**Background**

Schools and clubs that teach programming want a robot that pupils build themselves and then make walk. Wheeled kits are common, but they teach little about balance. We need a four-servo biped walking robot kit for use on classroom tables. It is a cheap product, and we expect to sell 3,000 a year.

**Goals**

- It walks forward on a dry, smooth tabletop, at least 15 mm per step. It need not step over anything.
- It measures the distance to a wall ahead, from 0.1 to 2 m.
- It walks for one hour on a charge, at an average of 6 W.
- Pupils build it with screwdrivers and small spanners, without soldering or liquid glue.
- Any broken frame part can be replaced by itself.
- It will fall over. Toppling on the table should break nothing.

**Constraints**

- Standing, with all leads fitted: at most 180 mm high, 160 mm wide and 170 mm long.
- At most 400 g with cells.
- Supply: 7.4 V nominal from two 18650 cells, which schools already stock. Protected cells measure 18.4 mm across and up to 68 mm long. They must come out without tools.
- The cells also charge in place from USB-C.
- One switch stops all movement, even with a USB cable plugged in.
- The controller keeps the Uno outline (68.6 × 53.3 mm), its four 3.2 mm mounting holes and its socket positions, because the wiring charts used in lessons follow them.
- Use is indoors, dry, and as a toy.

## Design

**What walking asks of four servos**

Each leg gets two joints. I could swing the leg forward at the hip and roll it at the ankle, but the sole would then tip as the leg swings, and keeping it flat needs a third servo or a linkage in each leg. A hip that turns about a vertical axis keeps the sole level. The ankles shift the weight sideways, then the hips swivel the body round the standing foot.

The hips are 68 mm apart. A swing from 30° one way to 30° the other carries the body's middle 2 × 34 × sin 30° = 34 mm forward if nothing slips. The brief asks for 15 mm, so there is room for slip.

The design load is the whole robot, taken as 350 g or 3.4 N, on one foot.

**Shuffle or lift**

To lift a foot clear, the weight must come over the other one. The inner pads reach 13 mm inboard of the ankle, which leaves them 21 mm from the centreline. A 10° lean moves a mass centre some 45 mm above the ankles only 45 × sin 10° = 8 mm. Soles that reach past the centreline would solve this, but they would have to interlock and would collide when the hips turn. The brief allows a shuffle, so I keep separate soles. With both feet swung 30° they stay 68 × cos 30° − 36 = 23 mm apart.

Swing has a limit too. At 30° the body's middle lies 34 × sin 30° = 17 mm behind the standing ankle, and the inner heel pad ends at 20 mm. At 40° it would be 22 mm, behind the pad.

**Torque at hip and ankle**

- Ankle: the outer pad ends 31 mm from the axis, so the full weight there asks 3.4 × 0.031 = 0.11 N m. Half the weight asks 0.05 N m.
- Hip: turning a loaded foot against friction of 0.8 at a mean pad radius of 30 mm asks 3.4 × 0.8 × 0.030 = 0.08 N m.

An MG90S micro servo stalls at 0.18 N m and can be loaded at about 0.06 N m for longer. That covers both peaks while they stay short; how warm the servos get in an hour's walk is to be tested. I take metal gears because the servos turn 90° each way, and a pupil's program can drive the legs into each other before that.

**Cells between the hips**

The battery box, 93 × 43 × 22.4 mm, could sit above the decks, which would free the hips to move inward. With its cells it weighs about 109 g, and raising it 26 mm lifts the mass centre by 109 × 26 / 350 = 8 mm. I hang it under the upper deck, between the hip servos.

That fixes the hip spacing: half a 44 mm cell window, a 5.65 mm web and half a 12.7 mm servo window make 34 mm. It also fixes the deck spacing. The box and its 1.3 mm bosses take 23.7 mm, so 25 mm standoffs leave 1.3 mm beneath. The bosses clear the 1.2 mm screw heads under the deck.

The cells drop out through an 80 × 44 mm window in the lower deck once the lid is slid off to the rear.

**A frame of flat plates**

A moulded frame would have fewer pieces, but 3,000 sets a year would not repay the moulds. Bent aluminium would take falls better, but it adds a forming step. I choose black acrylic sheet, laser cut: nine shapes, fifteen plates, each replaceable singly.

The laser cuts only through-shapes and score lines, so plates join by tabs and by T-slots that hold an M3 nut. Countersunk heads stand 1.2 mm proud of plain holes. Under the soles, 3 mm pads keep them 1.8 mm off the table.

Extruded sheet varies, so I order 2.7 mm and accept 2.45 to 2.95 mm. Slots are 3.2 mm wide, leaving 0.25 mm on the thickest sheet.

**Horns through the plates**

Each horn lies on the far side of its plate, with its hub passing through a 7.5 mm hole. The servo's gear cover stands 1.2 mm from the plate. At the ankle the lower tapping screw's head, 0.7 mm high, passes through this gap. The thickest sheet still leaves 0.25 mm.

The hip has no second bearing. Behind the ankle servo, an M3 screw in plain holes forms a second pivot. Its pressure is 3.4 / (3.0 × 2.7) = 0.4 MPa, against acrylic's strength of about 70 MPa, so it needs no bush. The rear plates stand 0.8 mm apart, which falls to 0.3 mm on the thickest sheet. The pivot needs an M3 × 12 screw: a 10 mm one would end where the lock nut's nylon begins.

**Face and distance sensing**

An ultrasonic ranger does not depend on the wall's colour, as a simple infrared sensor does. Its two 16 mm cans look out through 16.6 mm eye holes, so the face plate is also the sensor bracket. It stands on a tongue at the front of the upper deck.

**Power and leads**

Four stalled servos take 4 × 0.7 = 2.8 A. With 0.5 A for the logic and a little for the ranger, the peak is 3.3 A. A 5 V, 5 A step-down converter on the controller is to supply it; the model doesn't show the board's circuits or USB-C socket yet.

Only the cells feed the servo rail, so the switch on the box stops the drives with USB connected. USB feeds the logic and the charger, and shuts the servo rail off while the cells charge.

The servos plug into a three-row header. Ankle leads rise in free loops behind the body, and a hook-and-loop strap gathers all leads above the controller.

**Building and repairing it**

1. Bolt the hip servos and long standoffs to the lower deck.
2. Build each leg frame, press it onto its hip spline and fit the centre screw from below.
3. Build each foot, slide it forward into the ankle horn, then fit the centre and pivot screws.
4. Fit the face, battery box and controller to the upper deck, and screw the decks together.
5. Insert the cells, slide the lid on, plug in the leads and tie them.

**Check against the brief**

- Step of 15 mm: to be tested; 34 mm without slip.
- Distance from 0.1 to 2 m: to be tested.
- One hour: met by calculation. 1.3 Ah × 7.4 V / 6 W = 1.6 h.
- Hand tools, no soldering or liquid glue: met. The strap, 10 × 65 mm and bought to length, closes by hand, where a cable tie would take snips to trim. Boards come soldered and the pads are self-adhesive.
- Single replacement of frame parts: met. Only screws, nuts and standoffs hold the fifteen plates; a new sole takes new pads.
- Toppling: to be tested. Acrylic is brittle. The face joint resists a fore-and-aft push over only half the sheet's thickness, and the antenna stalks are 3.2 mm wide. The impact load on both has still to be worked out; unless they bear it, the face needs a brace and the stalks more width.
- Size: met. 160 mm high (limit 180), 142 mm wide (160), and about 150 mm long with lead loops (170).
- 400 g: met on an estimate of 350 g; to be weighed.
- Cells and tool-free change: met, but the ankle leads behind the box must be held aside while the lid slides. The 18.4 mm cells lie in 18.6 mm cradles, and at 68 mm long they leave each spring 5 mm.
- USB-C charging: not met, as it isn't yet safe. The box must be switched on for it, and the pair has no middle tap for balancing. Only the protection inside each cell then keeps the fuller one from overcharge and fire, so a middle tap and a charger that watches and balances each cell must be added before release, with no way for the tap to feed the servos past the box's switch. The balancing circuit, the tap's lead and plug, and how the tap is cut off with the switch have still to be worked out, and then tested. The model has neither the tap nor this charger.
- One switch: to be tested on the finished board; by the supply layout only the cells feed the servos.
- Uno pattern: met. The outline is 68.58 × 53.34 mm, with four 3.2 mm holes and the sockets in the Uno's places. Only three holes take a top screw, because the fourth has no room for a head.
- Indoor toy: to be tested against toy safety rules; the kit has small parts and lithium cells.
- Cheap: not shown, as it's not costed; parts, cutting and packing for 3,000 sets a year have to be added up.

Some wobble remains. Thin sheet leaves 0.75 mm in a slot until the screw is tight, and the hip's tilting load rests on the servo's output shaft. Whether the shaft's bearing carries it must be calculated before release; if not, the hip needs a second bearing. Overtightened countersunk screws can split the plates, so flat-seated screws must replace them, with room made for their taller heads.

design.py (build123d, millimetres) builds the pieces and their assembly, and ends with product, the parts list, where each made piece names the folder of its shop programs. Its other words: bodies: what moves as one, the first standing still; joins: how the copies of a body hold; joints: a tree, each at 0 in the pose drawn; cables: drawn only; order: each copy with the way it comes from, and how far; show: about six seconds of the product at work; in_place: wound, tied or threaded where it sits; yearly: how many are made in a year; spec: the ratings, loads, sizes and flows of such a product; drives: what moves each axis; balances: it walks, flies, swims or balances. Part 1 of 2:

FILE: design.py
"""Four-servo biped walking robot kit in laser-cut acrylic. It faces -x; its left side is -y."""
import math

from build123d import *


# Acrylic sheet and its tab and T-slot joints
T, T_SCATTER = 2.7, 0.25  # extruded sheet, ordered as 2.7 mm; each sheet is gauged and lies within the scatter either way
PLAY = 0.3  # along a slot, and round a horn's hub
CLEAR = 0.25  # what the thickest sheet leaves across a slot and over a passing screw head
SLOT_W = T + T_SCATTER + CLEAR
TAB_LEAD_IN = 0.4
M3_HOLE, M2_HOLE, HORN_SCREW_HOLE = 3.2, 2.2, 2.0
NUT_POCKET_W, NUT_POCKET_H = 5.7, 2.7  # for an ISO 4032 M3 nut
NUT_SEAT = 2.8  # from a plate's shoulder to its nut
T_SLOT_DEPTH = 8.5
M3_NUT_H = 2.4

# MG90S micro servo; z = 0 is the face of the lugs that bears on a plate
SERVO_L, SERVO_W = 22.8, 12.2
SERVO_MID = 5.3  # from the shaft to the middle of the case
SERVO_LUGS, SERVO_LUG_T, SERVO_PITCH = 32.3, 2.5, 27.8
SERVO_UP, SERVO_DOWN, SERVO_SEAM = 4.3, 19.6, 12.8
SERVO_COLLAR_D, SERVO_COLLAR = 11.6, 8.3
SERVO_BUMP_D, SERVO_BUMP_AT = 5.6, 6.6  # cover of the middle gears
SERVO_LEAD_Z = -15.0
SERVO_END = SERVO_L / 2 - SERVO_MID
SERVO_WINDOW = (SERVO_L + 0.5, SERVO_W + 0.5)
SPLINE_D, SPLINE_ROOT, SPLINE_TEETH, SPLINE_H = 4.8, 4.3, 21, 4.0  # 21-tooth micro servo spline

# Horns; z = 0 is the face of the arm that lies on the plate
HORN_HUB_D, HORN_REACH, HORN_TIP_D, HORN_T, HORN_RIM, HORN_SEAT = 7.2, 18.5, 4.4, 2.0, 3.1, 1.6
HORN_HOLES = (6.0, 8.6, 11.2, 13.8, 16.4)
TAPPING_D, TAPPING_L, TAPPING_HEAD_D, TAPPING_HEAD_H = 1.7, 6.0, 3.6, 0.7
COLLAR_GAP = TAPPING_HEAD_H + T_SCATTER + CLEAR  # from the servo's collar to the plate that the horn carries; the tapping screws' heads pass through it
HORN_FLOOR = SPLINE_H - COLLAR_GAP - T  # where the spline ends
ANKLE_HORN_SCREWS = (HORN_HOLES[1], HORN_HOLES[3])
HIP_HORN_SCREWS = (-HORN_HOLES[3], HORN_HOLES[3])

# Legs and feet; x = 0 on the hip axis
HIP_Y = 34.0
TOE_OUT = 4  # each hip's angle as it stands
LEAN, PUSH = 10, 20  # ankle angles in a step: the standing foot leans the body its way, and the other pushes off with its outer edge
SWING = 30  # hip angle in a step; much more would take the weight behind the heel pads
ROCK = 46  # ankle angle each way as it rocks on the edges of both soles
PAD_H = 3.0
ANKLE_H = 19.3  # above the sole
LEG_W, LEG_H, LEG_X = 21.6, 28.0, 21.7
LEG_TOP_L, LEG_TAB = 52.4, 4.0
FOOT_W, FOOT_TOP, FOOT_CORNER = 33.0, 11.0, 5.0
FOOT_TAB, FOOT_TAB_AT, REAR_TAB_AT = 6.0, 9.0, 6.5
TOES = ((-33.5, -9.0, 9.0), (-36.0, 8.5, 10.0), (-32.5, 25.5, 9.5))  # x, outward, radius
HEEL = (18.5, 5.0, 18.5)
PADS = ((-34.5, -9.0), (-31.5, 27.0), (16.0, -6.5), (17.5, 16.5))
FOOT_FRONT_X = -LEG_X + T / 2 + COLLAR_GAP + SERVO_COLLAR - T / 2
PIVOT_GAP = PLAY + 2 * T_SCATTER  # between the two rear plates; the horn sets the foot along its axis, and thicker sheet closes this gap twice over
FOOT_REAR_X = LEG_X + T + PIVOT_GAP
UPRIGHTS = ((FOOT_FRONT_X, SERVO_MID), (FOOT_REAR_X, 0))

# Heights
SOLE_Z = PAD_H + T
ANKLE_Z = SOLE_Z + ANKLE_H
LEG_TOP_Z = ANKLE_Z + LEG_H
LOWER_TOP = LEG_TOP_Z + T + COLLAR_GAP + SERVO_COLLAR
LONG_POST, SHORT_POST, POST_AF = 25.0, 10.0, 4.7
UPPER_Z = LOWER_TOP + LONG_POST
UPPER_TOP = UPPER_Z + T
BOARD_Z = UPPER_TOP + SHORT_POST

# Decks
POST_PITCH = 70.0
LOWER_L, LOWER_W, LOWER_R = 90.0, 90.0, 20.0
CELL_WINDOW = (80.0, 44.0, 3.0)  # length, width, corner; under the battery box, for changing the cells
UPPER_L, UPPER_W, UPPER_R = 82.0, 80.0, 6.0
TONGUES_L, TONGUE_W, TONGUE_R = 97.0, 55.0, (1.5, 4.0)  # the face stands on the front one

# Face; y = 0 on the upper deck
FACE_X = -45.3
HEAD_R, EYE_H, EYE_PITCH, EYE_HOLE = 32.0, 21.0, 26.0, 16.6
CHEEK_R, CHIN_H, NECK_W = 10.0, 3.2, 52.0
EAR_SPAN, EAR_H, EAR_AT, EAR_SLOT = 74.4, 16.4, 20.2, (3.2, 11.4)
BALL_D, BALL_AT, STALK_W, STALK_ANGLE = 11.0, (9.8, 62.0), 3.2, 38
BRIDGE_H, BRIDGE_AT = 5.6, 23.4
MOUTH_W, MOUTH = 3.4, ((-3.2, 12.2), (0, 10.8), (3.2, 12.2))
FACE_TAB, FACE_TAB_AT = 7.0, 16.0
FACE_SLOT_DEPTH = 6.6
VISOR_W, VISOR_LOW, VISOR_HIGH, VISOR_R = 55.0, 5.9, 40.0, (4.5, 13.0)
SCORE_W, SCORE_DEPTH = 0.15, 0.3

# Controller, to the Arduino Uno R3 outline, holes and socket places; origin at the corner by the jack
PCB_T, PITCH, PIN, PIN_HOLE, PIN_TAIL = 1.6, 2.54, 0.64, 1.0, 3.0
UNO_L, UNO_W = 68.58, 53.34
UNO_OUTLINE = ((0, 0), (66.04, 0), (66.04, 2.54), (UNO_L, 5.08), (UNO_L, 37.85), (66.04, 40.39), (66.04, 51.82), (64.52, UNO_W), (0, UNO_W))
UNO_HOLES = ((13.97, 2.54), (66.04, 7.62), (66.04, 35.56), (15.24, 50.8))  # the last has no room for a screw head
UNO_REAR_X = 37.7
SOCKETS = {"high": (10, 30.23, 50.8), "low": (8, 54.61, 50.8), "power": (8, 36.83, 2.54), "analog": (6, 57.15, 2.54)}  # ways, x, y
SOCKET_H, SOCKET_W, SOCKET_MOUTH, SOCKET_DEEP = 8.5, 2.5, 0.9, 6.5
HEADER_WAYS, HEADER_AT, HEADER_BAR, HEADER_PIN = 12, (42.3, 44.2), 2.5, 6.0  # rows: ground, 5 V, signal
JACK_AT, JACK_TURN = (8.4, 7.62), -90
JACK_L, JACK_W, JACK_H, JACK_BLOCK = 14.5, 9.0, 11.0, 3.5  # DC socket 5.5 x 2.1
JACK_FRONT, JACK_AXIS, JACK_DEEP, JACK_MOUTH, JACK_PIN = 13.7, 6.5, 9.5, 6.4, 2.0
JACK_TAB_W, JACK_TAB_T, JACK_TAB_L = 2.4, 0.4, 3.5
JACK_TABS = ((0, 0, 0), (0, -6, 0), (4.7, -3, 90))  # centre pin, sleeve, switch
DUPONT_H, DUPONT_W = 14.0, 2.5
CONTACT_GRIP, PLUG_GRIP = 0.04, 0.02  # the springs inside bought plugs and holders, drawn as tight holes
DC_PLUG_D, DC_PLUG_GRIP, DC_PLUG_L, DC_PLUG_GAP = 9.7, 24.0, 39.5, 0.8

# Ultrasonic ranger; origin between the cans, z toward the rear
RANGER_W, RANGER_H, RANGER_HOLES = 48.0, 22.0, (43.0, 16.0)
CAN_D, CAN_H, CAN_MOUTH, CAN_LEGS = 16.0, 13.0, 13.0, 10.0
CAN_LEG_D, CAN_LEG_HOLE = 1.0, 1.3  # pins of a TCT40-16 transducer
RANGER_HEADER_Y, RANGER_PIN_Z = 3.5, 4.9

# Battery box; origin under its middle
BOX_L, BOX_W, BOX_H, BOX_WALL, BOX_R = 93.0, 43.0, 22.4, 1.4, 3.2
BOX_X, BOX_BOSS, BOX_SEAM = 5.6, 1.3, 9.3
BOX_SCREWS = (-25.0, 15.5)
LATCH_W, LATCH_H, LATCH_Z, LATCH_T = 12.0, 3.6, 3.2, 2.0
CATCH_W, CATCH_BITE = 6.0, 0.4  # ridge in the lid that clicks past the partition
CELL_D, CELL_L, CELL_Y = 18.4, 68.0, 10.2  # protected 18650 cell
CRADLES = (-33.0, 8.0)
CONTACT_T, CONTACT_W, CONTACT_TAG, DIMPLE = 0.4, 10.0, 2.4, 0.8
SPRING_L, SPRING_R, SPRING_WIRE, SPRING_COILS = 5.0, 3.5, 0.6, 4
BOX_INSIDE = BOX_L / 2 - BOX_WALL
PARTITION_X = -BOX_INSIDE + 2 * CONTACT_T + DIMPLE + CELL_L + SPRING_L
SWITCH_Y, SWITCH_Z, SWITCH_TRAVEL, SWITCH_KNOB, SWITCH_SLIDER = 10.0, 13.0, 3.0, 3.0, 8.0
BOX_LEAD_Y, BOX_LEAD_Z = -4.0, 11.5
BOX_Z = UPPER_Z - BOX_BOSS - BOX_H

# Countersunk screws, which stand on the rim of plain holes
FLAT_HEAD_D, FLAT_HEAD_RIM = 5.2, 0.2
FLAT_HEAD_UP = (FLAT_HEAD_D - M3_HOLE) / 2 + FLAT_HEAD_RIM

WIRE_D, POWER_WIRE_D, HIP_LOOP_R = 1.2, 1.4, 4.1
TIE_BUNDLE, TIE_W, TIE_T, TIE_AT = 12.0, 10.0, 1.2, (33.0, -8.0, 140.0)  # strap round the leads, which fan out toward its edges
RIBBON_W, RIBBON_T, RIBBON_AT = 8.0, 0.2, (-4.0, 2.0)
UP = (Align.CENTER, Align.CENTER, Align.MIN)
DOWN = (Align.CENTER, Align.CENTER, Align.MAX)
ABOVE = (Align.CENTER, Align.MIN)
BELOW = (Align.CENTER, Align.MAX)


def row(count, x=0.0):
    """Places of pins at the header pitch, centred on x."""
    return [x + (k - (count - 1) / 2) * PITCH for k in range(count)]


def on_deck(x, y):
    """A point of the controller, seen on the upper deck."""
    return UNO_REAR_X - x, UNO_W / 2 - y


def t_slot(depth=T_SLOT_DEPTH):
    """Screw channel and nut pocket, from a shoulder on y = 0 toward +y."""
    with BuildSketch() as slot:
        Rectangle(M3_HOLE, depth, align=ABOVE)
        with Locations((0, NUT_SEAT)):
            Rectangle(NUT_POCKET_W, NUT_POCKET_H, align=ABOVE)
    return slot.sketch


def tab(width):
    """From a shoulder on y = 0 toward -y, with a lead-in at both corners."""
    with BuildSketch() as plan:
        Rectangle(width, T, align=BELOW)
        chamfer(plan.vertices().group_by(Axis.Y)[0], TAB_LEAD_IN)
    return plan.sketch


def servo_seat():
    """Window and lug holes for a servo whose shaft is at the origin, its case toward +x."""
    with BuildSketch() as seat:
        with Locations((SERVO_MID, 0)):
            Rectangle(*SERVO_WINDOW)
            with GridLocations(SERVO_PITCH, 0, 2, 1):
                Circle(M2_HOLE / 2)
    return seat.sketch


def tangent_points(a, b):
    """Ends of the line that touches the circles a and b (x, y, radius) and, going from a to b, has them on its left-hand side."""
    way = math.atan2(b[1] - a[1], b[0] - a[0]) - math.acos((a[2] - b[2]) / math.dist(a[:2], b[:2]))
    return [(x + r * math.cos(way), y + r * math.sin(way)) for x, y, r in (a, b)]


# Acrylic plates

def make_sole():
    """Drawn as the right sole; the left one is the same plate turned over."""
    with BuildPart() as sole:
        with BuildSketch() as plan:
            Polygon(*tangent_points(TOES[0], HEEL), *tangent_points(HEEL, TOES[2]), *[toe[:2] for toe in TOES[::-1]], align=None)
            for x, y, r in (*TOES, HEEL):
                with Locations((x, y)):
                    Circle(r)
            fillet(plan.vertices().filter_by_position(Axis.X, -50, TOES[1][0]).filter_by_position(Axis.Y, TOES[0][1] + 1, TOES[2][1] - 1), 0.8)  # between the toes
            with Locations(UPRIGHTS[0]), GridLocations(0, 2 * FOOT_TAB_AT, 1, 2):
                Rectangle(SLOT_W, FOOT_TAB + PLAY, mode=Mode.SUBTRACT)
            with Locations(UPRIGHTS[1]), GridLocations(0, 2 * REAR_TAB_AT, 1, 2):
                Rectangle(SLOT_W, LEG_TAB + PLAY, mode=Mode.SUBTRACT)
        extrude(amount=T)
        with Locations(*UPRIGHTS):
            Hole(M3_HOLE / 2)
    return sole.part


def make_foot_front():
    """Origin on the ankle axis, x outward."""
    with BuildPart() as upright:
        with BuildSketch() as plan:
            with Locations((SERVO_MID, -ANKLE_H)):
                Rectangle(FOOT_W, ANKLE_H + FOOT_TOP, align=ABOVE)
            fillet(plan.vertices().group_by(Axis.Y)[-1], FOOT_CORNER)
            with Locations((SERVO_MID, -ANKLE_H)):
                add(t_slot(), mode=Mode.SUBTRACT)
                with GridLocations(2 * FOOT_TAB_AT, 0, 2, 1):
                    add(tab(FOOT_TAB))
            add(servo_seat(), mode=Mode.SUBTRACT)
        extrude(amount=T)
    return upright.part


def make_foot_rear():
    """Origin on the ankle axis."""
    with BuildPart() as upright:
        with BuildSketch():
            Circle(LEG_W / 2)
            Rectangle(LEG_W, ANKLE_H, align=BELOW)
            with Locations((0, -ANKLE_H)):
                add(t_slot(), mode=Mode.SUBTRACT)
                with GridLocations(2 * REAR_TAB_AT, 0, 2, 1):
                    add(tab(LEG_TAB))
        extrude(amount=T)
        Hole(M3_HOLE / 2)
    return upright.part


def leg_outline():
    """Shared by the leg's front and rear plates; origin on the ankle axis."""
    with BuildSketch() as plan:
        Circle(LEG_W / 2)
        Rectangle(LEG_W, LEG_H, align=ABOVE)
        with Locations(Location((0, LEG_H), 180)):
            add(t_slot(), mode=Mode.SUBTRACT)
            with GridLocations(LEG_W - LEG_TAB, 0, 2, 1):
                add(tab(LEG_TAB))
    return plan.sketch


def make_leg_front():
    with BuildPart() as plate:
        extrude(leg_outline(), amount=T)
        Hole((HORN_HUB_D + PLAY) / 2)
        with Locations(*[(0, y) for y in ANKLE_HORN_SCREWS]):
            Hole(HORN_SCREW_HOLE / 2)
    return plate.part


def make_leg_rear():
    with BuildPart() as plate:
        extrude(leg_outline(), amount=T)
        Hole(M3_HOLE / 2)
    return plate.part


def make_leg_top():
    with BuildPart() as plate:
        with BuildSketch():
            Rectangle(LEG_TOP_L, LEG_W)
            with GridLocations(2 * LEG_X, LEG_W, 2, 2):  # notches for the tabs
                Rectangle(SLOT_W, 2 * LEG_TAB + PLAY, mode=Mode.SUBTRACT)
        extrude(amount=T)
        Hole((HORN_HUB_D + PLAY) / 2)
        with GridLocations(2 * LEG_X, 0, 2, 1):
            Hole(M3_HOLE / 2)
        with Locations(*[(x, 0) for x in HIP_HORN_SCREWS]):
            Hole(HORN_SCREW_HOLE / 2)
    return plate.part


def make_lower_deck():
    with BuildPart() as deck:
        with BuildSketch():
            RectangleRounded(LOWER_L, LOWER_W, LOWER_R)
            RectangleRounded(*CELL_WINDOW, mode=Mode.SUBTRACT)
            with GridLocations(0, 2 * HIP_Y, 1, 2):
                add(servo_seat(), mode=Mode.SUBTRACT)
        extrude(amount=T)
        with GridLocations(POST_PITCH, POST_PITCH, 2, 2):
            Hole(M3_HOLE / 2)
    return deck.part


def make_upper_deck():
    with BuildPart() as deck:
        with BuildSketch() as plan:
            Rectangle(TONGUES_L, TONGUE_W)
            fillet(plan.vertices().group_by(Axis.X)[0], TONGUE_R[0])
            fillet(plan.vertices().group_by(Axis.X)[-1], TONGUE_R[1])
            RectangleRounded(UPPER_L, UPPER_W, UPPER_R)
            with Locations((FACE_X, -FACE_TAB_AT), (FACE_X, FACE_TAB_AT)):
                Rectangle(SLOT_W, FACE_TAB + PLAY, mode=Mode.SUBTRACT)
        extrude(amount=T)
        with GridLocations(POST_PITCH, POST_PITCH, 2, 2):
            Hole(M3_HOLE / 2)
        with Locations((FACE_X, 0), *[on_deck(*hole) for hole in UNO_HOLES], *[(BOX_X + x, 0) for x in BOX_SCREWS]):
            Hole(M3_HOLE / 2)
    return deck.part


def visor(grow=0.0):
    """The outline that is scored round the eyes."""
    with BuildSketch() as line:
        with Locations((0, VISOR_LOW - grow)):
            Rectangle(VISOR_W + 2 * grow, VISOR_HIGH - VISOR_LOW + 2 * grow, align=ABOVE)
        fillet(line.vertices().group_by(Axis.Y)[0], VISOR_R[0] + grow)
        fillet(line.vertices().group_by(Axis.Y)[-1], VISOR_R[1] + grow)
    return line.sketch


def make_face_plate():
    """z = T is the front."""
    with BuildPart() as face:
        with BuildSketch() as plan:
            with Locations((0, CHIN_H)):
                Rectangle(2 * HEAD_R, EYE_H - CHIN_H, align=ABOVE)
            fillet(plan.vertices().group_by(Axis.Y)[0], CHEEK_R)
            with BuildLine():
                crown = CenterArc((0, EYE_H), HEAD_R, 0, 180)
                Line(crown @ 1, crown @ 0)
            make_face()
            Rectangle(NECK_W, EYE_H, align=ABOVE)
            with GridLocations(2 * FACE_TAB_AT, 0, 2, 1):
                add(tab(FACE_TAB))
            with Locations((0, EAR_AT)):
                RectangleRounded(EAR_SPAN, EAR_H, 3.5)
                with GridLocations(2 * HEAD_R + EAR_SLOT[0] - 0.4, 0, 2, 1):
                    RectangleRounded(*EAR_SLOT, 1.2, mode=Mode.SUBTRACT)
            for side in (-1, 1):  # antennae
                with Locations(Location((side * BALL_AT[0], BALL_AT[1]), -side * STALK_ANGLE)):
                    Circle(BALL_D / 2)
                    Rectangle(STALK_W, 15, align=BELOW)
            with Locations((0, EYE_H)):
                with GridLocations(EYE_PITCH, 0, 2, 1):
                    Circle(EYE_HOLE / 2, mode=Mode.SUBTRACT)
                with GridLocations(*RANGER_HOLES, 2, 2):
                    Circle(M2_HOLE / 2, mode=Mode.SUBTRACT)
            with Locations((0, BRIDGE_AT)):  # room for the ranger's solder joints
                Rectangle(EYE_PITCH, BRIDGE_H, mode=Mode.SUBTRACT)
            SlotArc(Edge.make_three_point_arc(*MOUTH), MOUTH_W, mode=Mode.SUBTRACT)
            add(t_slot(FACE_SLOT_DEPTH), mode=Mode.SUBTRACT)
        extrude(amount=T)
        with BuildSketch(Plane.XY.offset(T)):
            add(visor(SCORE_W / 2))
            add(visor(-SCORE_W / 2), mode=Mode.SUBTRACT)
        extrude(amount=-SCORE_DEPTH, mode=Mode.SUBTRACT)
    return face.part


# Circuit boards, bare

def make_controller_board():
    with BuildPart() as board:
        with BuildSketch():
            Polygon(*UNO_OUTLINE, align=None)
            with Locations(Location(JACK_AT, JACK_TURN)), Locations(*[Location((x, y), turn) for x, y, turn in JACK_TABS]):
                SlotOverall(3, 1, mode=Mode.SUBTRACT)
        extrude(amount=PCB_T)
        with Locations(*UNO_HOLES):
            Hole(M3_HOLE / 2)
        with Locations(*[(x, y) for ways, mid, y in SOCKETS.values() for x in row(ways, mid)]):
            Hole(PIN_HOLE / 2)
        with Locations(HEADER_AT), GridLocations(PITCH, PITCH, HEADER_WAYS, 3):
            Hole(PIN_HOLE / 2)
    return board.part


def make_ranger_board():
    with BuildPart() as board:
        with BuildSketch():
            RectangleRounded(RANGER_W, RANGER_H, 1.5)
        extrude(amount=PCB_T)
        with GridLocations(*RANGER_HOLES, 2, 2):
            Hole(M2_HOLE / 2)
        with GridLocations(EYE_PITCH, CAN_LEGS, 2, 2):
            Hole(CAN_LEG_HOLE / 2)
        with Locations(*[(x, RANGER_HEADER_Y) for x in row(4)]):
            Hole(PIN_HOLE / 2)
    return board.part


# Servos

def spline():
    with BuildSketch() as teeth:
        Polygon(*[Vector((SPLINE_ROOT if k % 2 else SPLINE_D) / 2, 0).rotate(Axis.Z, 180 * k / SPLINE_TEETH) for k in range(2 * SPLINE_TEETH)], align=None)
    return teeth.sketch


def make_servo_case():
    """The shaft is on z; the long end lies toward -x and the lead leaves at +x."""
    with BuildPart() as case:
        with BuildSketch(Plane.XY.offset(-SERVO_DOWN)), Locations((-SERVO_MID, 0)):
            RectangleRounded(SERVO_L, SERVO_W, 0.8)
        extrude(amount=SERVO_DOWN + SERVO_UP)
        chamfer(case.edges().group_by(Axis.Z)[0], 0.3)
        for z in (-SERVO_SEAM, -SERVO_LUG_T - 0.5):  # seams of bottom cap and gear cover
            with BuildSketch(Plane.XY.offset(z)), Locations((-SERVO_MID, 0)):
                Rectangle(SERVO_L + 1, SERVO_W + 1)
                RectangleRounded(SERVO_L - 0.4, SERVO_W - 0.4, 0.6, mode=Mode.SUBTRACT)
            extrude(amount=0.2, mode=Mode.SUBTRACT)
        with BuildSketch(), Locations((-SERVO_MID, 0)):  # slotted lugs
            RectangleRounded(SERVO_LUGS, SERVO_W, 0.8)
            with GridLocations(SERVO_PITCH, 0, 2, 1):
                Circle(M2_HOLE / 2, mode=Mode.SUBTRACT)
            with GridLocations(SERVO_LUGS, 0, 2, 1):
                Rectangle(SERVO_LUGS - SERVO_PITCH, 1.1, mode=Mode.SUBTRACT)
        extrude(amount=-SERVO_LUG_T)
        with BuildSketch(Plane.XY.offset(SERVO_UP)):
            Circle(SERVO_COLLAR_D / 2)
            with Locations((-SERVO_BUMP_AT, 0)):
                Circle(SERVO_BUMP_D / 2)
        extrude(amount=SERVO_COLLAR - SERVO_UP)
        fillet(case.edges().group_by(Axis.Z)[-1], 0.5)
        with Locations((0, 0, SERVO_COLLAR)):
            Hole(SPLINE_D / 2 + 0.04, 6)  # output bearing
        with Locations((SERVO_END, 0, SERVO_LEAD_Z)):
            Box(2, 3 * WIRE_D + 0.4, WIRE_D + 0.4, mode=Mode.SUBTRACT)
        with Locations((-SERVO_MID, 0, -SERVO_DOWN)), GridLocations(SERVO_L - 3.4, SERVO_W - 3.4, 2, 2):  # heads of the case screws
            Cylinder(1.1, 0.5, align=UP, mode=Mode.SUBTRACT)
            Box(1.3, 0.3, 0.9, align=UP, mode=Mode.SUBTRACT)
            Box(0.3, 1.3, 0.9, align=UP, mode=Mode.SUBTRACT)
    return case.part


def make_servo_output():
    with BuildPart() as output:
        with Locations((0, 0, SERVO_COLLAR + 0.3)):
            Cylinder(SPLINE_D / 2, 6.25, align=DOWN)
        with BuildSketch(Plane.XY.offset(SERVO_COLLAR)):
            add(spline())
        extrude(amount=SPLINE_H)
        with Locations((0, 0, SERVO_COLLAR + SPLINE_H)):
            Hole(1, 5)
    return output.part


def horn(arms):
    with BuildPart() as part:
        with BuildSketch():
            Circle(HORN_HUB_D / 2)
            with PolarLocations(0, arms):
                tip = HORN_REACH - HORN_TIP_D / 2
                Polygon((0, -3), (tip, -HORN_TIP_D / 2), (tip, HORN_TIP_D / 2), (0, 3), align=None)
                with Locations((tip, 0)):
                    Circle(HORN_TIP_D / 2)
        extrude(amount=HORN_T)
        Cylinder(HORN_HUB_D / 2, HORN_RIM, align=UP)
        Cylinder(HORN_HUB_D / 2, T + COLLAR_GAP / 2, align=DOWN)
        with BuildSketch(Plane.XZ) as gusset:
            Polygon((0, HORN_T), (6.5, HORN_T), (3, HORN_RIM), (0, HORN_RIM), align=None)
        with PolarLocations(0, arms), GridLocations(0, 3.4, 1, 2):
            add(extrude(gusset.sketch, amount=0.4, both=True, mode=Mode.PRIVATE))
        with Locations((0, 0, HORN_RIM)):
            CounterBoreHole(M2_HOLE / 2, 2.4, HORN_RIM - HORN_SEAT)
        with BuildSketch(Plane.XY.offset(HORN_FLOOR)):
            add(spline())
        extrude(amount=-SPLINE_H, mode=Mode.SUBTRACT)
        with PolarLocations(0, arms), Locations(*[(x, 0) for x in HORN_HOLES]):
            Hole(0.65)
    return part.part


def make_hip_horn():
    return horn(2)


def make_ankle_horn():
    return horn(1)


# Connectors and transducers

def socket_strip(ways):
    """z = 0 on the board; the row lies along y."""
    with BuildPart() as strip:
        Box(SOCKET_W, ways * PITCH, SOCKET_H, align=UP)
        with Locations((0, 0, SOCKET_H)), GridLocations(0, PITCH, 1, ways):
            Box(SOCKET_MOUTH, SOCKET_MOUTH, SOCKET_DEEP, align=DOWN, mode=Mode.SUBTRACT)
        with BuildSketch(Plane.XY.offset(SOCKET_H)), GridLocations(0, PITCH, 1, ways):  # lead-ins
            Rectangle(1.5 * SOCKET_MOUTH, 1.5 * SOCKET_MOUTH)
        extrude(amount=-0.3 * SOCKET_MOUTH, taper=45, mode=Mode.SUBTRACT)
    return strip.part


def socket_contacts(ways):
    with BuildPart() as contacts:
        with GridLocations(0, PITCH, 1, ways):
            Box(0.25, 0.6, PIN_TAIL, align=DOWN)
    return contacts.part


def make_socket_strip_6():
    return socket_strip(6)


def make_socket_strip_8():
    return socket_strip(8)


def make_socket_strip_10():
    return socket_strip(10)


def make_socket_contacts_6():
    return socket_contacts(6)


def make_socket_contacts_8():
    return socket_contacts(8)


def make_socket_contacts_10():
    return socket_contacts(10)


def make_servo_header_pins():
    with BuildPart() as pins:
        with Locations((0, 0, -PIN_TAIL)), GridLocations(PITCH, PITCH, HEADER_WAYS, 3):
            Box(PIN, PIN, PIN_TAIL + HEADER_BAR + HEADER_PIN, align=UP)
    return pins.part


def make_servo_header():
    with BuildPart() as bar:
        Box(HEADER_WAYS * PITCH, 3 * PITCH, HEADER_BAR, align=UP)
        add(make_servo_header_pins(), mode=Mode.SUBTRACT)
    return bar.part


def make_ranger_header_pins():
    """z = 0 on the board; the pins turn toward +y."""
    with BuildPart() as pins:
        with GridLocations(PITCH, 0, 4, 1):
            with Locations((0, 0, -PIN_TAIL)):
                Box(PIN, PIN, PIN_TAIL + RANGER_PIN_Z + PIN / 2, align=UP)
            with Locations((0, 0, RANGER_PIN_Z)):
                Box(PIN, HEADER_PIN + 1, PIN, align=(Align.CENTER, Align.MIN, Align.CENTER))
    return pins.part


def make_ranger_header():
    with BuildPart() as bar:
        Box(4 * PITCH, PITCH, HEADER_BAR + 0.7, align=UP)
        add(make_ranger_header_pins(), mode=Mode.SUBTRACT)
    return bar.part


def dupont(ways):
    """Crimp housing for 0.64 mm square pins at 2.54 mm; its mouth is on z = 0."""
    with BuildPart() as plug:
        Box(DUPONT_W, (ways - 1) * PITCH + DUPONT_W, DUPONT_H, align=UP)
        with GridLocations(0, PITCH, 1, ways):
            Box(PIN - CONTACT_GRIP, PIN - CONTACT_GRIP, HEADER_PIN, align=UP, mode=Mode.SUBTRACT)
            with Locations((0, 0, DUPONT_H)):
                Box(1.5, 1.5, DUPONT_H - HEADER_PIN, align=DOWN, mode=Mode.SUBTRACT)
            with Locations((DUPONT_W / 2, 0, 4.5)):  # latch window
                Box(0.8, 1.5, 2.5, mode=Mode.SUBTRACT)
    return plug.part


def make_servo_plug():
    return dupont(3)


def make_jumper_plug():
    return dupont(1)


def make_dc_socket_contacts():
    """Origin on the board at the centre pin's terminal; the plug enters from -y."""
    with BuildPart() as contacts:
        with BuildSketch(Plane.XZ.offset(JACK_FRONT - JACK_DEEP)), Locations((0, JACK_AXIS)):
            Circle(JACK_PIN / 2)
        extrude(amount=JACK_DEEP - 1)
        fillet(contacts.edges().group_by(Axis.Y)[0], 0.3 * JACK_PIN)
        for (x, y, turn), up in zip(JACK_TABS, (0, 0, JACK_TAB_L)):
            with Locations(Location((x, y, -JACK_TAB_L), (0, 0, turn))):
                Box(JACK_TAB_W, JACK_TAB_T, JACK_TAB_L + up, align=UP)
    return contacts.part


def make_dc_socket():
    mouth = Plane.XZ.offset(JACK_FRONT)
    with BuildPart() as jack:
        with BuildSketch(mouth):
            Rectangle(JACK_W, JACK_AXIS, align=ABOVE)
            with Locations((0, JACK_AXIS)):
                Circle(0.9 * (JACK_H - JACK_AXIS))
        extrude(amount=-JACK_L)
        with BuildSketch(mouth):
            Rectangle(JACK_W, JACK_H, align=ABOVE)
        extrude(amount=-JACK_BLOCK)
        with BuildSketch(mouth), Locations((0, JACK_AXIS)):
            Circle(JACK_MOUTH / 2)
        extrude(amount=-JACK_DEEP, mode=Mode.SUBTRACT)
        with Locations(JACK_TABS[-1][:2]):  # room for the switch's terminal
            Box(2 * JACK_TAB_T, JACK_TAB_W, 2 * JACK_TAB_L, mode=Mode.SUBTRACT)
    return jack.part


def make_dc_plug():
    """5.5 x 2.1 plug; its shoulder is on z = 0 and its tail points to +z."""
    r, tail, bore = DC_PLUG_D / 2, DC_PLUG_GRIP + 4, (JACK_PIN - PLUG_GRIP) / 2
    with BuildPart() as plug:
        with BuildSketch(Plane.XZ):
            Polygon((bore, -JACK_DEEP - DC_PLUG_GAP), (2.4, -JACK_DEEP - DC_PLUG_GAP), (2.75, -JACK_DEEP), (2.75, 0), (r - 0.4, 0), (r, 0.4), (r, DC_PLUG_GRIP), (3.4, tail),
                    (2.6, DC_PLUG_L), (1.6, DC_PLUG_L), (1.6, DC_PLUG_L - 3), (0, DC_PLUG_L - 3), (0, 0), (bore, 0), align=None)
            with Locations(*[(r, z) for z in (3.6, 5, 6.4, 18.4, 19.8, 21.2)]):  # grip rings
                Circle(0.3, mode=Mode.SUBTRACT)
            with Locations(*[(2.0, tail + 1.4 + 2.6 * k) for k in range(4)]):  # ribs of the strain relief
                Rectangle(2, 1.1, align=(Align.MIN, Align.CENTER), mode=Mode.SUBTRACT)
        revolve(axis=Axis.Z)
    return plug.part


def make_transducer():
    """Its base is on z = 0 and it looks toward +z."""
    with BuildPart() as can:
        Cylinder(CAN_D / 2, CAN_H, align=UP)
        fillet(can.edges().sort_by(Axis.Z)[-1], 0.5)
        with Locations((0, 0, CAN_H)):
            Hole(CAN_MOUTH / 2, 6)
        with Locations((0, 0, CAN_H - 6)):  # resonator cone
            Cone(1.5, 3.6, 3, align=UP)
        with GridLocations(0, CAN_LEGS, 1, 2):
            Cylinder(CAN_LEG_D / 2, PIN_TAIL, align=DOWN)
    return can.part


def make_transducer_mesh():
    with BuildPart() as mesh:
        with BuildSketch(Plane.XY.offset(CAN_H - 1)):
            Circle(CAN_MOUTH / 2)
            with Locations(*[p for p in GridLocations(1.2, 1.2, 9, 9).local_locations if p.position.length < 5.5]):
                Rectangle(0.8, 0.8, mode=Mode.SUBTRACT)  # weave
        extrude(amount=0.3)
    return mesh.part


# Battery box

def box_shell():
    """Case and lid as one closed shell."""
    with BuildPart() as shell:
        Box(BOX_L, BOX_W, BOX_H, align=UP)
        fillet(shell.edges().filter_by(Axis.X), BOX_R)
        fillet(shell.faces().filter_by(Axis.X).edges(), 1)
        with BuildSketch(Plane.YZ), Locations((0, BOX_H / 2)):
            RectangleRounded(BOX_W - 2 * BOX_WALL, BOX_H - 2 * BOX_WALL, BOX_R - BOX_WALL)
        extrude(amount=BOX_INSIDE, both=True, mode=Mode.SUBTRACT)
    return shell.part


def make_battery_case():
    ceiling, back = BOX_H - BOX_WALL, (Align.MIN, Align.CENTER, Align.MIN)
    with BuildPart() as case:
        add(box_shell())
        with Locations((-BOX_INSIDE, 0, 0)):
            Box(BOX_L, BOX_W, BOX_SEAM + 0.1, align=back, mode=Mode.SUBTRACT)
        with Locations((-BOX_L / 2, 0, LATCH_Z)):
            Box(2 * BOX_WALL, LATCH_W, LATCH_H, mode=Mode.SUBTRACT)
        with Locations((PARTITION_X, 0, BOX_WALL + LATCH_T + PLAY)):  # wall that carries the contacts and lets the lid's tongue pass
            Box(BOX_WALL, BOX_W - 2 * BOX_R, ceiling - BOX_WALL - LATCH_T, align=back)
        with Locations(*[(x, 0, ceiling) for x in CRADLES]):  # cradles for the cells
            Box(BOX_WALL, BOX_W - 2 * BOX_WALL, CELL_D / 2 + 2, align=DOWN)
        with BuildSketch(Plane.YZ.offset(CRADLES[0] - BOX_WALL)), Locations((-CELL_Y, BOX_H / 2), (CELL_Y, BOX_H / 2)):
            Circle(CELL_D / 2 + 0.1)
            Rectangle(CELL_D + 0.2, 4, align=BELOW)
        extrude(amount=CRADLES[-1] - CRADLES[0] + 2 * BOX_WALL, mode=Mode.SUBTRACT)
        with BuildSketch(Plane.XY.offset(ceiling)), Locations((-BOX_INSIDE, 0)):  # grooves that the link is pushed into
            with GridLocations(0, CELL_Y + CONTACT_W / 2, 1, 3):
                Rectangle(CONTACT_T + 0.6, 2, align=(Align.MIN, Align.CENTER))
            Rectangle(CONTACT_T - CONTACT_GRIP, 2 * CELL_Y + CONTACT_W, align=(Align.MIN, Align.CENTER), mode=Mode.SUBTRACT)
        extrude(amount=(BOX_H - CONTACT_W) / 2 - ceiling)
        with Locations((BOX_INSIDE, SWITCH_Y, SWITCH_Z)):  # slide switch
            Box(5, 13, 5.6, align=(Align.MAX, Align.CENTER, Align.CENTER))
            Box(2 * BOX_WALL, SWITCH_KNOB + SWITCH_TRAVEL, SWITCH_KNOB + 0.1, mode=Mode.SUBTRACT)
            Box(3, SWITCH_SLIDER + SWITCH_TRAVEL, SWITCH_KNOB + 0.1, align=(Align.MAX, Align.CENTER, Align.CENTER), mode=Mode.SUBTRACT)
        with Locations((BOX_L / 2, BOX_LEAD_Y, BOX_LEAD_Z)):
            Box(2 * BOX_WALL, 3.6, 2, mode=Mode.SUBTRACT)
        with Locations(*[(PARTITION_X, y, BOX_H / 2) for y in (-CELL_Y, CELL_Y)]):  # ways for the solder tags
            Box(2 * BOX_WALL, CONTACT_TAG - CONTACT_GRIP, CONTACT_T, mode=Mode.SUBTRACT)
        with Locations(*[(x, 0, BOX_H) for x in BOX_SCREWS]):  # bosses that clear the standoffs' screw heads
            Cylinder(3.5, BOX_BOSS, align=UP)
        with Locations(*[Location((x, 0, ceiling), (180, 0, 0)) for x in BOX_SCREWS]):
            CounterSinkHole(M3_HOLE / 2, FLAT_HEAD_D / 2 + FLAT_HEAD_RIM, counter_sink_angle=90)
    return case.part


def make_battery_lid():
    with BuildPart() as lid:
        add(box_shell())
        with Locations((-BOX_INSIDE + 0.1, 0, 0)):
            Box(BOX_L, BOX_W, BOX_SEAM, align=(Align.MIN, Align.CENTER, Align.MIN), mode=Mode.INTERSECT)
        with Locations((-BOX_L / 2 + 0.2, 0, BOX_WALL)):  # tongue in the case's window
            Box(BOX_WALL + 3, LATCH_W - 2, LATCH_T, align=(Align.MIN, Align.CENTER, Align.MIN))
        with Locations(*[(x, 0, BOX_WALL) for x in CRADLES]):  # ribs that keep the cells in their cradles
            Box(BOX_WALL, BOX_W - 2 * BOX_R, (BOX_H - CELL_D) / 2 - BOX_WALL - 0.1, align=UP)
        ridge = LATCH_T + PLAY + CATCH_BITE
        with BuildSketch(Plane.XZ), Locations((PARTITION_X - CATCH_BITE - 0.1, BOX_WALL)):  # 45 degree flanks, so that a thumb slides it both ways
            Polygon((-ridge, 0), (ridge, 0), (0, ridge), align=None)
        extrude(amount=CATCH_W / 2, both=True)
    return lid.part


def make_switch_knob():
    with BuildPart() as knob:
        Box(2.95, SWITCH_SLIDER, SWITCH_KNOB, align=(Align.MIN, Align.CENTER, Align.CENTER))
        Box(3 + BOX_WALL + 0.6, SWITCH_KNOB, SWITCH_KNOB, align=(Align.MIN, Align.CENTER, Align.CENTER))
        chamfer(knob.faces().sort_by(Axis.X)[-1].edges(), 0.3)
    return knob.part


def contact_boss(plus):
    """The dimple that meets a cell's button, or the boss that a spring is crimped on."""
    with BuildPart() as boss:
        if plus:
            Cone(2.5, 1.5, DIMPLE, align=UP)
        else:
            Cylinder(SPRING_R - SPRING_WIRE / 2 + CONTACT_GRIP, 2, align=UP)
    return boss.part


def make_cell_link():
    """Joins the cells in series; its back is on z = 0."""
    with BuildPart() as link:
        with BuildSketch():
            RectangleRounded(2 * CELL_Y + CONTACT_W, CONTACT_W, 1)
        extrude(amount=CONTACT_T)
        for side in (-1, 1):
            with Locations((side * CELL_Y, 0, CONTACT_T)):
                add(contact_boss(side < 0))
    return link.part


def cell_contact(plus):
    with BuildPart() as contact:
        with BuildSketch():
            RectangleRounded(CONTACT_W, CONTACT_W, 1)
        extrude(amount=CONTACT_T)
        Box(CONTACT_TAG, CONTACT_T, BOX_WALL + 2, align=DOWN)  # solder tag
        with Locations((0, 0, CONTACT_T)):
            add(contact_boss(plus))
    return contact.part


def make_plus_contact():
    return cell_contact(True)


def make_minus_contact():
    return cell_contact(False)


def make_cell_spring():
    with BuildPart() as spring:
        with BuildLine():
            coil = Helix(SPRING_L / SPRING_COILS, SPRING_L, SPRING_R)
        with BuildSketch(Plane(coil @ 0, z_dir=coil % 0)):
            Circle(SPRING_WIRE / 2)
        sweep(is_frenet=True)
        Box(CONTACT_W, CONTACT_W, SPRING_L, align=UP, mode=Mode.INTERSECT)
    return spring.part


def make_cell():
    with BuildPart() as cell:
        Cylinder(CELL_D / 2, CELL_L - 1.2, align=UP)
        chamfer(cell.edges().filter_by(GeomType.CIRCLE), 0.4)
        Cylinder(3.3, CELL_L, align=UP)
    return cell.part


# Fasteners and small parts

def cross_recess(top, across, deep):
    with BuildPart() as cross:
        with Locations((0, 0, top)):
            Box(across, across / 5, deep, align=DOWN)
            Box(across / 5, across, deep, align=DOWN)
            Cone(across / 8, across / 2, deep, align=DOWN, mode=Mode.INTERSECT)
    return cross.part


def flat_screw(length):
    """Countersunk M3; z = 0 is the circle where its cone meets the rim of the hole."""
    tip = FLAT_HEAD_UP - length
    with BuildPart() as screw:
        with BuildSketch(Plane.XZ):
            Polygon((0, tip), (1.15, tip), (1.5, tip + 0.35), (1.5, 1.5 - M3_HOLE / 2), (FLAT_HEAD_D / 2, FLAT_HEAD_UP - FLAT_HEAD_RIM), (FLAT_HEAD_D / 2, FLAT_HEAD_UP), (0, FLAT_HEAD_UP), align=None)
        revolve(axis=Axis.Z)
        add(cross_recess(FLAT_HEAD_UP, 3, 1.6), mode=Mode.SUBTRACT)
    return screw.part


def pan_screw(d, length, head_d, head_h, point):
    with BuildPart() as screw:
        Cylinder(head_d / 2, head_h, align=UP)
        fillet(screw.edges().sort_by(Axis.Z)[-1], 0.55 * head_h)
        Cylinder(d / 2, length - point, align=DOWN)
        with Locations((0, 0, point - length)):
            Cone(max(d / 2 - point, 0.15), d / 2, point, align=DOWN)
        add(cross_recess(head_h, 0.55 * head_d, 0.75 * head_h), mode=Mode.SUBTRACT)
    return screw.part


def hexagon(flats, height, bore):
    """Nut or standoff, with its flats across y."""
    with BuildPart() as part:
        Cylinder(0.59 * flats, height, align=UP)
        chamfer(part.edges().filter_by(GeomType.CIRCLE), 0.08 * flats)
        with BuildSketch():
            RegularPolygon(flats / 2, 6, major_radius=False)
        extrude(amount=height, mode=Mode.INTERSECT)
        Hole(bore / 2)
    return part.part


def make_screw_m3x6():
    return flat_screw(6)


def make_screw_m3x10():
    return flat_screw(10)


def make_screw_m3x12():
    return flat_screw(12)


def make_screw_m2x10():
    return pan_screw(2, 10, 4, 1.6, 0.25)


def make_horn_screw():
    return pan_screw(2, 4, 4, 1.6, 0.25)


def make_tapping_screw():
    return pan_screw(TAPPING_D, TAPPING_L, TAPPING_HEAD_D, TAPPING_HEAD_H, 1.2)


def make_nut_m2():
    return hexagon(4, 1.6, 2)


def make_nut_m3():
    return hexagon(5.5, M3_NUT_H, 3)


def make_lock_nut():
    with BuildPart() as nut:
        Cylinder(2.6, 4, align=UP)
        fillet(nut.edges().sort_by(Axis.Z)[-1], 0.6)
        add(make_nut_m3())
        Hole(1.5)
    return nut.part


def make_long_standoff():
    return hexagon(POST_AF, LONG_POST, 3)


def make_short_standoff():
    return hexagon(POST_AF, SHORT_POST, 3)


def make_pad():
    with BuildPart() as pad:
        Cone(4.2, 5, PAD_H, align=DOWN)
    return pad.part


def make_strap():
    """Hook-and-loop, drawn closed round z; its end overlaps by half a turn."""
    with BuildPart() as strap:
        with BuildSketch():
            Circle(TIE_BUNDLE / 2 + 2 * TIE_T)
            Rectangle(2 * TIE_BUNDLE, 2 * TIE_BUNDLE, align=BELOW, mode=Mode.SUBTRACT)
            Circle(TIE_BUNDLE / 2 + TIE_T)
            Circle(TIE_BUNDLE / 2, mode=Mode.SUBTRACT)
        extrude(amount=TIE_W / 2, both=True)
    return strap.part


def make_ribbon():
    """Stuck under the controller by one end; the other hangs free."""
    with BuildPart() as ribbon:
        with BuildSketch(Plane.XZ):
            with BuildLine():
                stuck = Line((0, -RIBBON_T / 2), (3, -RIBBON_T / 2))
                TangentArc(stuck @ 1, (16, -9), tangent=stuck % 1)
            trace(line_width=RIBBON_T)
        extrude(amount=RIBBON_W / 2, both=True)
    return ribbon.part


# Places. Side -1 is the left leg, +1 the right.

SIDES = (-1, 1)
OVER = Rot(180, 0, 0)


def facing(origin, x, z):
    return Location(Plane(origin, x_dir=x, z_dir=z))


def leg(side):
    return Pos(0, side * HIP_Y, 0) * Rot(0, 0, -side * TOE_OUT)


def upright(side, x):
    """A plate that stands across a leg, with its middle at x and its origin on the ankle axis."""
    return leg(side) * facing((x - side * T / 2, 0, ANKLE_Z), (0, side, 0), (side, 0, 0))


def on_ankle(side, x, way, up=0.0):
    """A part on the ankle axis, or above it, whose z points along x or against it."""
    return leg(side) * facing((x, 0, ANKLE_Z + up), (0, 0, 1), (way, 0, 0))


def on_header(column, line):
    """Top of the servo header's bar; line -1 is ground, 0 is 5 V and 1 the signal."""
    return Pos(*on_deck(row(HEADER_WAYS, HEADER_AT[0])[column], HEADER_AT[1] + line * PITCH), BOARD_Z + PCB_T + HEADER_BAR)


HIP_SERVOS = [facing((0, s * HIP_Y, LOWER_TOP), (-1, 0, 0), (0, 0, -1)) for s in SIDES]
ANKLE_SERVOS = [leg(s) * facing((FOOT_FRONT_X + T / 2, 0, ANKLE_Z), (0, -s, 0), (-1, 0, 0)) for s in SIDES]
HIP_HORNS = [leg(s) * Pos(0, 0, LEG_TOP_Z) * OVER for s in SIDES]
ANKLE_HORNS = [on_ankle(s, -LEG_X - T / 2, -1) for s in SIDES]
LUGS = [servo * Pos(x - SERVO_MID, 0, 0) for servo in HIP_SERVOS + ANKLE_SERVOS for x in (-SERVO_PITCH / 2, SERVO_PITCH / 2)]
POSTS = [(x * POST_PITCH / 2, y * POST_PITCH / 2) for x in (-1, 1) for y in (-1, 1)]
BOARD_POSTS = [on_deck(*hole) for hole in UNO_HOLES]

T_JOINTS = [  # shoulder of each T-slot, z toward the screw's head
    *[leg(s) * Pos(x, s * y, SOLE_Z) * OVER for s in SIDES for x, y in UPRIGHTS],
    *[leg(s) * Pos(x, 0, LEG_TOP_Z) for s in SIDES for x in (-LEG_X, LEG_X)],
    Pos(FACE_X, 0, UPPER_TOP) * OVER]
CONTROLLER = Pos(UNO_REAR_X, UNO_W / 2, BOARD_Z) * Rot(0, 0, 180)
SERVO_HEADER = CONTROLLER * Pos(*HEADER_AT, PCB_T)
JACK = CONTROLLER * Pos(*JACK_AT, PCB_T) * Rot(0, 0, JACK_TURN)
DC_PLUG = JACK * facing((0, -JACK_FRONT - DC_PLUG_GAP, JACK_AXIS), (-1, 0, 0), (0, -1, 0))
RANGER = facing((FACE_X + T / 2, 0, UPPER_TOP + EYE_H), (0, 1, 0), (1, 0, 0))
RANGER_HEADER = RANGER * Pos(0, RANGER_HEADER_Y, PCB_T)
RANGER_SCREWS = [RANGER * Pos(x * RANGER_HOLES[0] / 2, y * RANGER_HOLES[1] / 2, 0) for x in (-1, 1) for y in (-1, 1)]
CANS = [RANGER * Pos(s * EYE_PITCH / 2, 0, 0) * OVER for s in SIDES]
RANGER_PLUGS = [RANGER * facing((x, RANGER_HEADER_Y + 1, PCB_T + RANGER_PIN_Z), (0, 0, 1), (0, 1, 0)) for x in row(4)]  # trigger, echo, 5 V, ground
JUMPER_PLUGS = [on_header(8, 1), on_header(9, 1), on_header(8, 0), on_header(8, -1)]
SERVO_PLUGS = [on_header(column, 0) for column in range(4)]  # left hip, left ankle, right ankle, right hip
BOX = Pos(BOX_X, 0, BOX_Z)
FRONT_CONTACTS = BOX * facing((-BOX_INSIDE, 0, BOX_H / 2), (0, 1, 0), (1, 0, 0))
REAR_CONTACTS = BOX * facing((PARTITION_X, 0, BOX_H / 2), (0, -1, 0), (-1, 0, 0))
SPRING_SEATS = [ends * Pos(CELL_Y, 0, CONTACT_T) for ends in (FRONT_CONTACTS, REAR_CONTACTS)]

if __name__ == "__main__":
    sole, foot_front, foot_rear, leg_front, leg_rear, leg_top = make_sole(), make_foot_front(), make_foot_rear(), make_leg_front(), make_leg_rear(), make_leg_top()
    servo_case, servo_output, hip_horn, ankle_horn = make_servo_case(), make_servo_output(), make_hip_horn(), make_ankle_horn()
    m3x6, m3x10, m3x12, m2x10, horn_screw, tapping_screw = make_screw_m3x6(), make_screw_m3x10(), make_screw_m3x12(), make_screw_m2x10(), make_horn_screw(), make_tapping_screw()
    nut_m2, nut_m3, lock_nut, long_standoff, short_standoff, pad = make_nut_m2(), make_nut_m3(), make_lock_nut(), make_long_standoff(), make_short_standoff(), make_pad()
    strip_8, contacts_8, servo_plug, jumper_plug, transducer, mesh = make_socket_strip_8(), make_socket_contacts_8(), make_servo_plug(), make_jumper_plug(), make_transducer(), make_transducer_mesh()
    cell, cell_spring = make_cell(), make_cell_spring()
    strips = {name: CONTROLLER * Pos(x, y, PCB_T) * Rot(0, 0, 90) for name, (ways, x, y) in SOCKETS.items()}
    assembly = Compound(children=[
        Pos(0, 0, LOWER_TOP - T) * make_lower_deck(),  # Lower deck-1
        Pos(0, 0, UPPER_Z) * make_upper_deck(),  # Upper deck-1
        facing((FACE_X + T / 2, 0, UPPER_TOP), (0, -1, 0), (-1, 0, 0)) * make_face_plate(),  # Face plate-1
        *[leg(s) * Pos(0, 0, LEG_TOP_Z) * leg_top for s in SIDES],  # Leg top
        *[upright(s, -LEG_X) * leg_front for s in SIDES],  # Leg front
        *[upright(s, LEG_X) * leg_rear for s in SIDES],  # Leg rear
        *[upright(s, FOOT_FRONT_X) * foot_front for s in SIDES],  # Foot front
        *[upright(s, FOOT_REAR_X) * foot_rear for s in SIDES],  # Foot rear
        leg(-1) * Pos(0, 0, SOLE_Z) * OVER * sole,  # Sole-1
        leg(1) * Pos(0, 0, PAD_H) * sole,  # Sole-2
        *[leg(s) * Pos(x, s * y, PAD_H) * pad for s in SIDES for x, y in PADS],  # Pad
        *[place * servo_case for place in HIP_SERVOS + ANKLE_SERVOS],  # Servo case
        *[place * Pos(0, 0, -T - COLLAR_GAP - SERVO_COLLAR) * servo_output for place in HIP_HORNS + ANKLE_HORNS],  # Servo output
        *[place * hip_horn for place in HIP_HORNS],  # Hip horn
        *[place * ankle_horn for place in ANKLE_HORNS],  # Ankle horn
        *[place * Pos(0, 0, HORN_SEAT) * horn_screw for place in HIP_HORNS + ANKLE_HORNS],  # Horn screw
        *[place * Pos(x, 0, -T) * OVER * tapping_screw for place in HIP_HORNS for x in HIP_HORN_SCREWS],  # Tapping screw
        *[place * Pos(x, 0, -T) * OVER * tapping_screw for place in ANKLE_HORNS for x in ANKLE_HORN_SCREWS],  # Tapping screw
        *[lug * Pos(0, 0, T) * m2x10 for lug in LUGS],  # Screw M2x10
        *[hole * Pos(0, 0, -T) * OVER * m2x10 for hole in RANGER_SCREWS],  # Screw M2x10
        *[lug * Pos(0, 0, -SERVO_LUG_T) * Rot(180, 0, 90) * nut_m2 for lug in LUGS],  # Nut M2
        *[hole * Pos(0, 0, PCB_T) * nut_m2 for hole in RANGER_SCREWS],  # Nut M2
        *[joint * Pos(0, 0, T) * m3x10 for joint in T_JOINTS],  # Screw M3x10
        *[Pos(x, y, LOWER_TOP - T) * OVER * m3x10 for x, y in POSTS],  # Screw M3x10
        *[Pos(x, y, UPPER_TOP) * m3x10 for x, y in POSTS],  # Screw M3x10
        *[Pos(x, y, UPPER_Z) * OVER * m3x10 for x, y in BOARD_POSTS],  # Screw M3x10
        *[Pos(x, y, BOARD_Z + PCB_T) * m3x6 for x, y in BOARD_POSTS[:3]],  # Screw M3x6
        *[on_ankle(s, FOOT_REAR_X + T / 2, 1) * m3x12 for s in SIDES],  # Screw M3x12
        *[BOX * Pos(x, 0, BOX_H - BOX_WALL + FLAT_HEAD_UP) * OVER * m3x12 for x in BOX_SCREWS],  # Screw M3x12
        *[joint * Pos(0, 0, -NUT_SEAT - M3_NUT_H) * nut_m3 for joint in T_JOINTS],  # Nut M3
        *[Pos(BOX_X + x, 0, UPPER_TOP) * nut_m3 for x in BOX_SCREWS],  # Nut M3
        *[on_ankle(s, LEG_X - T / 2 - 0.05, -1) * lock_nut for s in SIDES],  # Lock nut
        *[Pos(x, y, LOWER_TOP) * long_standoff for x, y in POSTS],  # Long standoff
        *[Pos(x, y, UPPER_TOP) * short_standoff for x, y in BOARD_POSTS],  # Short standoff
        CONTROLLER * make_controller_board(),  # Controller board-1
        strips["high"] * make_socket_strip_10(),  # Socket strip 10-1
        *[strips[name] * strip_8 for name in ("low", "power")],  # Socket strip 8
        strips["analog"] * make_socket_strip_6(),  # Socket strip 6-1
        strips["high"] * make_socket_contacts_10(),  # Socket contacts 10-1
        *[strips[name] * contacts_8 for name in ("low", "power")],  # Socket contacts 8
        strips["analog"] * make_socket_contacts_6(),  # Socket contacts 6-1
        SERVO_HEADER * make_servo_header(),  # Servo header-1
        SERVO_HEADER * make_servo_header_pins(),  # Servo header pins-1
        JACK * make_dc_socket(),  # DC socket-1
        JACK * make_dc_socket_contacts(),  # DC socket contacts-1
        DC_PLUG * make_dc_plug(),  # DC plug-1
        *[place * servo_plug for place in SERVO_PLUGS],  # Servo plug
        *[place * jumper_plug for place in RANGER_PLUGS + JUMPER_PLUGS],  # Jumper plug
        RANGER * make_ranger_board(),  # Ranger board-1
        RANGER_HEADER * make_ranger_header(),  # Ranger header-1
        RANGER_HEADER * make_ranger_header_pins(),  # Ranger header pins-1
        *[place * transducer for place in CANS],  # Transducer
        *[place * mesh for place in CANS],  # Transducer mesh
        BOX * make_battery_case(),  # Battery case-1
        BOX * make_battery_lid(),  # Battery lid-1
        BOX * Pos(BOX_INSIDE - 3, SWITCH_Y - SWITCH_TRAVEL / 2, SWITCH_Z) * make_switch_knob(),  # Switch knob-1
        FRONT_CONTACTS * make_cell_link(),  # Cell link-1
        REAR_CONTACTS * Pos(-CELL_Y, 0, 0) * make_plus_contact(),  # Plus contact-1
        REAR_CONTACTS * Pos(CELL_Y, 0, 0) * make_minus_contact(),  # Minus contact-1
        *[seat * cell_spring for seat in SPRING_SEATS],  # Cell spring
        *[seat * Pos(0, 0, SPRING_L) * cell for seat in SPRING_SEATS],  # Cell
        facing(TIE_AT, (0, 1, 0), (1, 0, 0)) * make_strap(),  # Strap-1
        Pos(*RIBBON_AT, BOARD_Z) * make_ribbon(),  # Ribbon-1
    ])

SERVO = "hobby servo MG90S, metal gears, potentiometer feedback, 4.8 V, 0.18 N m"
BATTERY_BOX = "battery holder with lid and switch 2 x 18650, 93 x 43 x 22.4, 7.4 V"
STRIP = "pin header, female 1x{}, 2.54 mm pitch, 8.5 mm high"
STRAIGHT_HEADER = "pin header 3x12, 2.54 mm pitch, straight"
ANGLED_HEADER = "pin header 1x4, 2.54 mm pitch, right angle, blue"
DC_SOCKET = "DC barrel socket 5.5 x 2.1, for boards, high-current type PJ-102AH, 24 V 5 A"
TRANSDUCER = "ultrasonic transducer TCT40-16, 40 kHz, 16 mm"
PLATES = ("Lower deck", "Upper deck", "Face plate", "Leg top", "Leg front", "Leg rear", "Foot front", "Foot rear", "Sole")


def unit(name, material, finish, grams, **more):
    return {"bought": name, "material": material, "finish": finish, "grams": grams, **more}


def thread(male, d, pitch, start, end):
    return [{"male": male, "d": d, "pitch": pitch, "from": [0, 0, start], "to": [0, 0, end]}]


def countersunk(length, grams):
    return unit(f"countersunk cross-head screw M3 x {length}, head 5.2, nickel-plated", "steel", "nickel", grams, threads=thread(True, 3, 0.5, -0.1, FLAT_HEAD_UP - length))


def copies(name, *numbers):
    return [f"{name}-{n}" for n in numbers]


def spot(place, x=0.0, y=0.0, z=0.0):
    return (place * Pos(x, y, z)).position


def heading(place, x=0.0, y=0.0, z=0.0):
    return spot(place, x, y, z) - spot(place)


def in_tie(y, z):
    return Vector(TIE_AT) + Vector(0, y, z)


def lead(finishes, starts, leaves, route, ends, arrives, d=WIRE_D, bodies=(), level=0, crimped=(0, 0)):
    """Wires side by side along a route, and straight on into their plugs by the crimped lengths.
    The first points ride on bodies; the lead lies level at the first few of the route."""
    points = [sum(starts, Vector()) / len(starts), *map(Vector, route), sum(ends, Vector()) / len(ends)]
    chords = [(b - a).normalized() for a, b in zip(points, points[1:])]
    ways = [Vector(leaves), *[(a + b).normalized() for a, b in zip(chords, chords[1:])], Vector(arrives)]
    across = [Vector(0, 1, 0) if k < level else way.cross(Vector(0, 1, 0)).normalized() for k, way in enumerate(ways[1:-1])]
    owners = [*bodies, *["body"] * (len(points) + 2)]
    wires = []
    for k, finish in enumerate(finishes):
        line = list(zip([starts[k], *[p + side * (k - (len(finishes) - 1) / 2) * d for p, side in zip(points[1:], across)], ends[k]], ways))
        if crimped[0]:
            line.insert(0, (starts[k] - ways[0] * crimped[0], ways[0]))
        if crimped[1]:
            line.append((ends[k] + ways[-1] * crimped[1], ways[-1]))
        wires.append({"d": d, "finish": finish, "through": [[owner, list(p), list(way)] for owner, (p, way) in zip(owners, line)]})
    return wires


def servo_lead(servo, route, plug, **more):
    starts = sorted([spot(servo, SERVO_END - 1, k * WIRE_D, SERVO_LEAD_Z) for k in (-1, 0, 1)], key=lambda p: p.Y + p.Z)
    ends = [spot(plug, 0, k * PITCH, DUPONT_H) for k in (-1, 0, 1)]
    return lead(("orange plastic", "red plastic", "brown plastic"), starts, heading(servo, x=1), route, ends, (0, 0, -1), crimped=(0, DUPONT_H - HEADER_PIN), **more)


def hip_loop(side):
    """The lead curls over its servo and runs back between the battery box and the rear standoff."""
    middle = Vector(-6.5, side * HIP_Y, LOWER_TOP - SERVO_LEAD_Z + HIP_LOOP_R)
    return [*[middle + Vector(0, side * k / 4, -HIP_LOOP_R).rotate(Axis.Y, 45 * k) for k in range(1, 5)], (0, side * 36, 88.2), (11, side * 38, 87.6)]


LEFT_HIP_LEAD = [*hip_loop(-1), (22.5, -35, 82.5), (32, -28, 70.5), (40, -27, 67.5), (50, -26, 67), (60, -25, 71.5), (69, -24, 80.5), (80.5, -23, 103), (73, -20, 121), (59, -16, 129.5), in_tie(-2, -2), (16, -14, 134)]
LEFT_ANKLE_LEAD = [(9, -20, 27), (19, -16, 29.5), (45, -5, 29.5), (62, -1, 42), (70.5, 0, 68), (67, -6, 104.5), (62, -13, 134), (53, -13, 143.5), in_tie(-2, 2), (13, -14, 136)]
RIGHT_ANKLE_LEAD = [(4.5, 17, 20), (8, 11, 11), (19, 10, 7.5), (31, 12, 10), (50.5, 14, 32.5), (62, 7, 70.5), (61, 2, 107), (50, -4, 129), in_tie(-0.7, -2.3), (11, -13, 137)]
RIGHT_HIP_LEAD = [*hip_loop(1), (32, 28, 85.5), (56, 25, 84), (78, 18, 81), (90, 9, 96.5), (80, 4, 115.5), (54, -3, 134), in_tie(-0.7, 2), (8, -13, 138)]
JUMPER = [(-31, 0, 140), (-5, -1, 146), in_tie(0.6, -1.3), (51, -2, 129.5), (70, 3, 117), (77, 5, 117), (80.5, 6, 123.5), (75, 5, 131.5), (58, 0, 139), in_tie(1.9, 0), (12, -9, 144), (-5, -15, 137)]
BATTERY_LEAD = [(56, -3, 80), (64, 6, 89), (70, 10, 104.5), (67, 9, 119), (54, 3, 132.5), in_tie(3.2, 0), (12, -4, 139), (-1, -1, 138), (-5, 7, 141), (1, 13, 144), (13, 8, 145), in_tie(0.7, 2.6), (59.5, 4, 143), (76, 12, 138.5), (88, 18, 129), (89, 19, 116)]
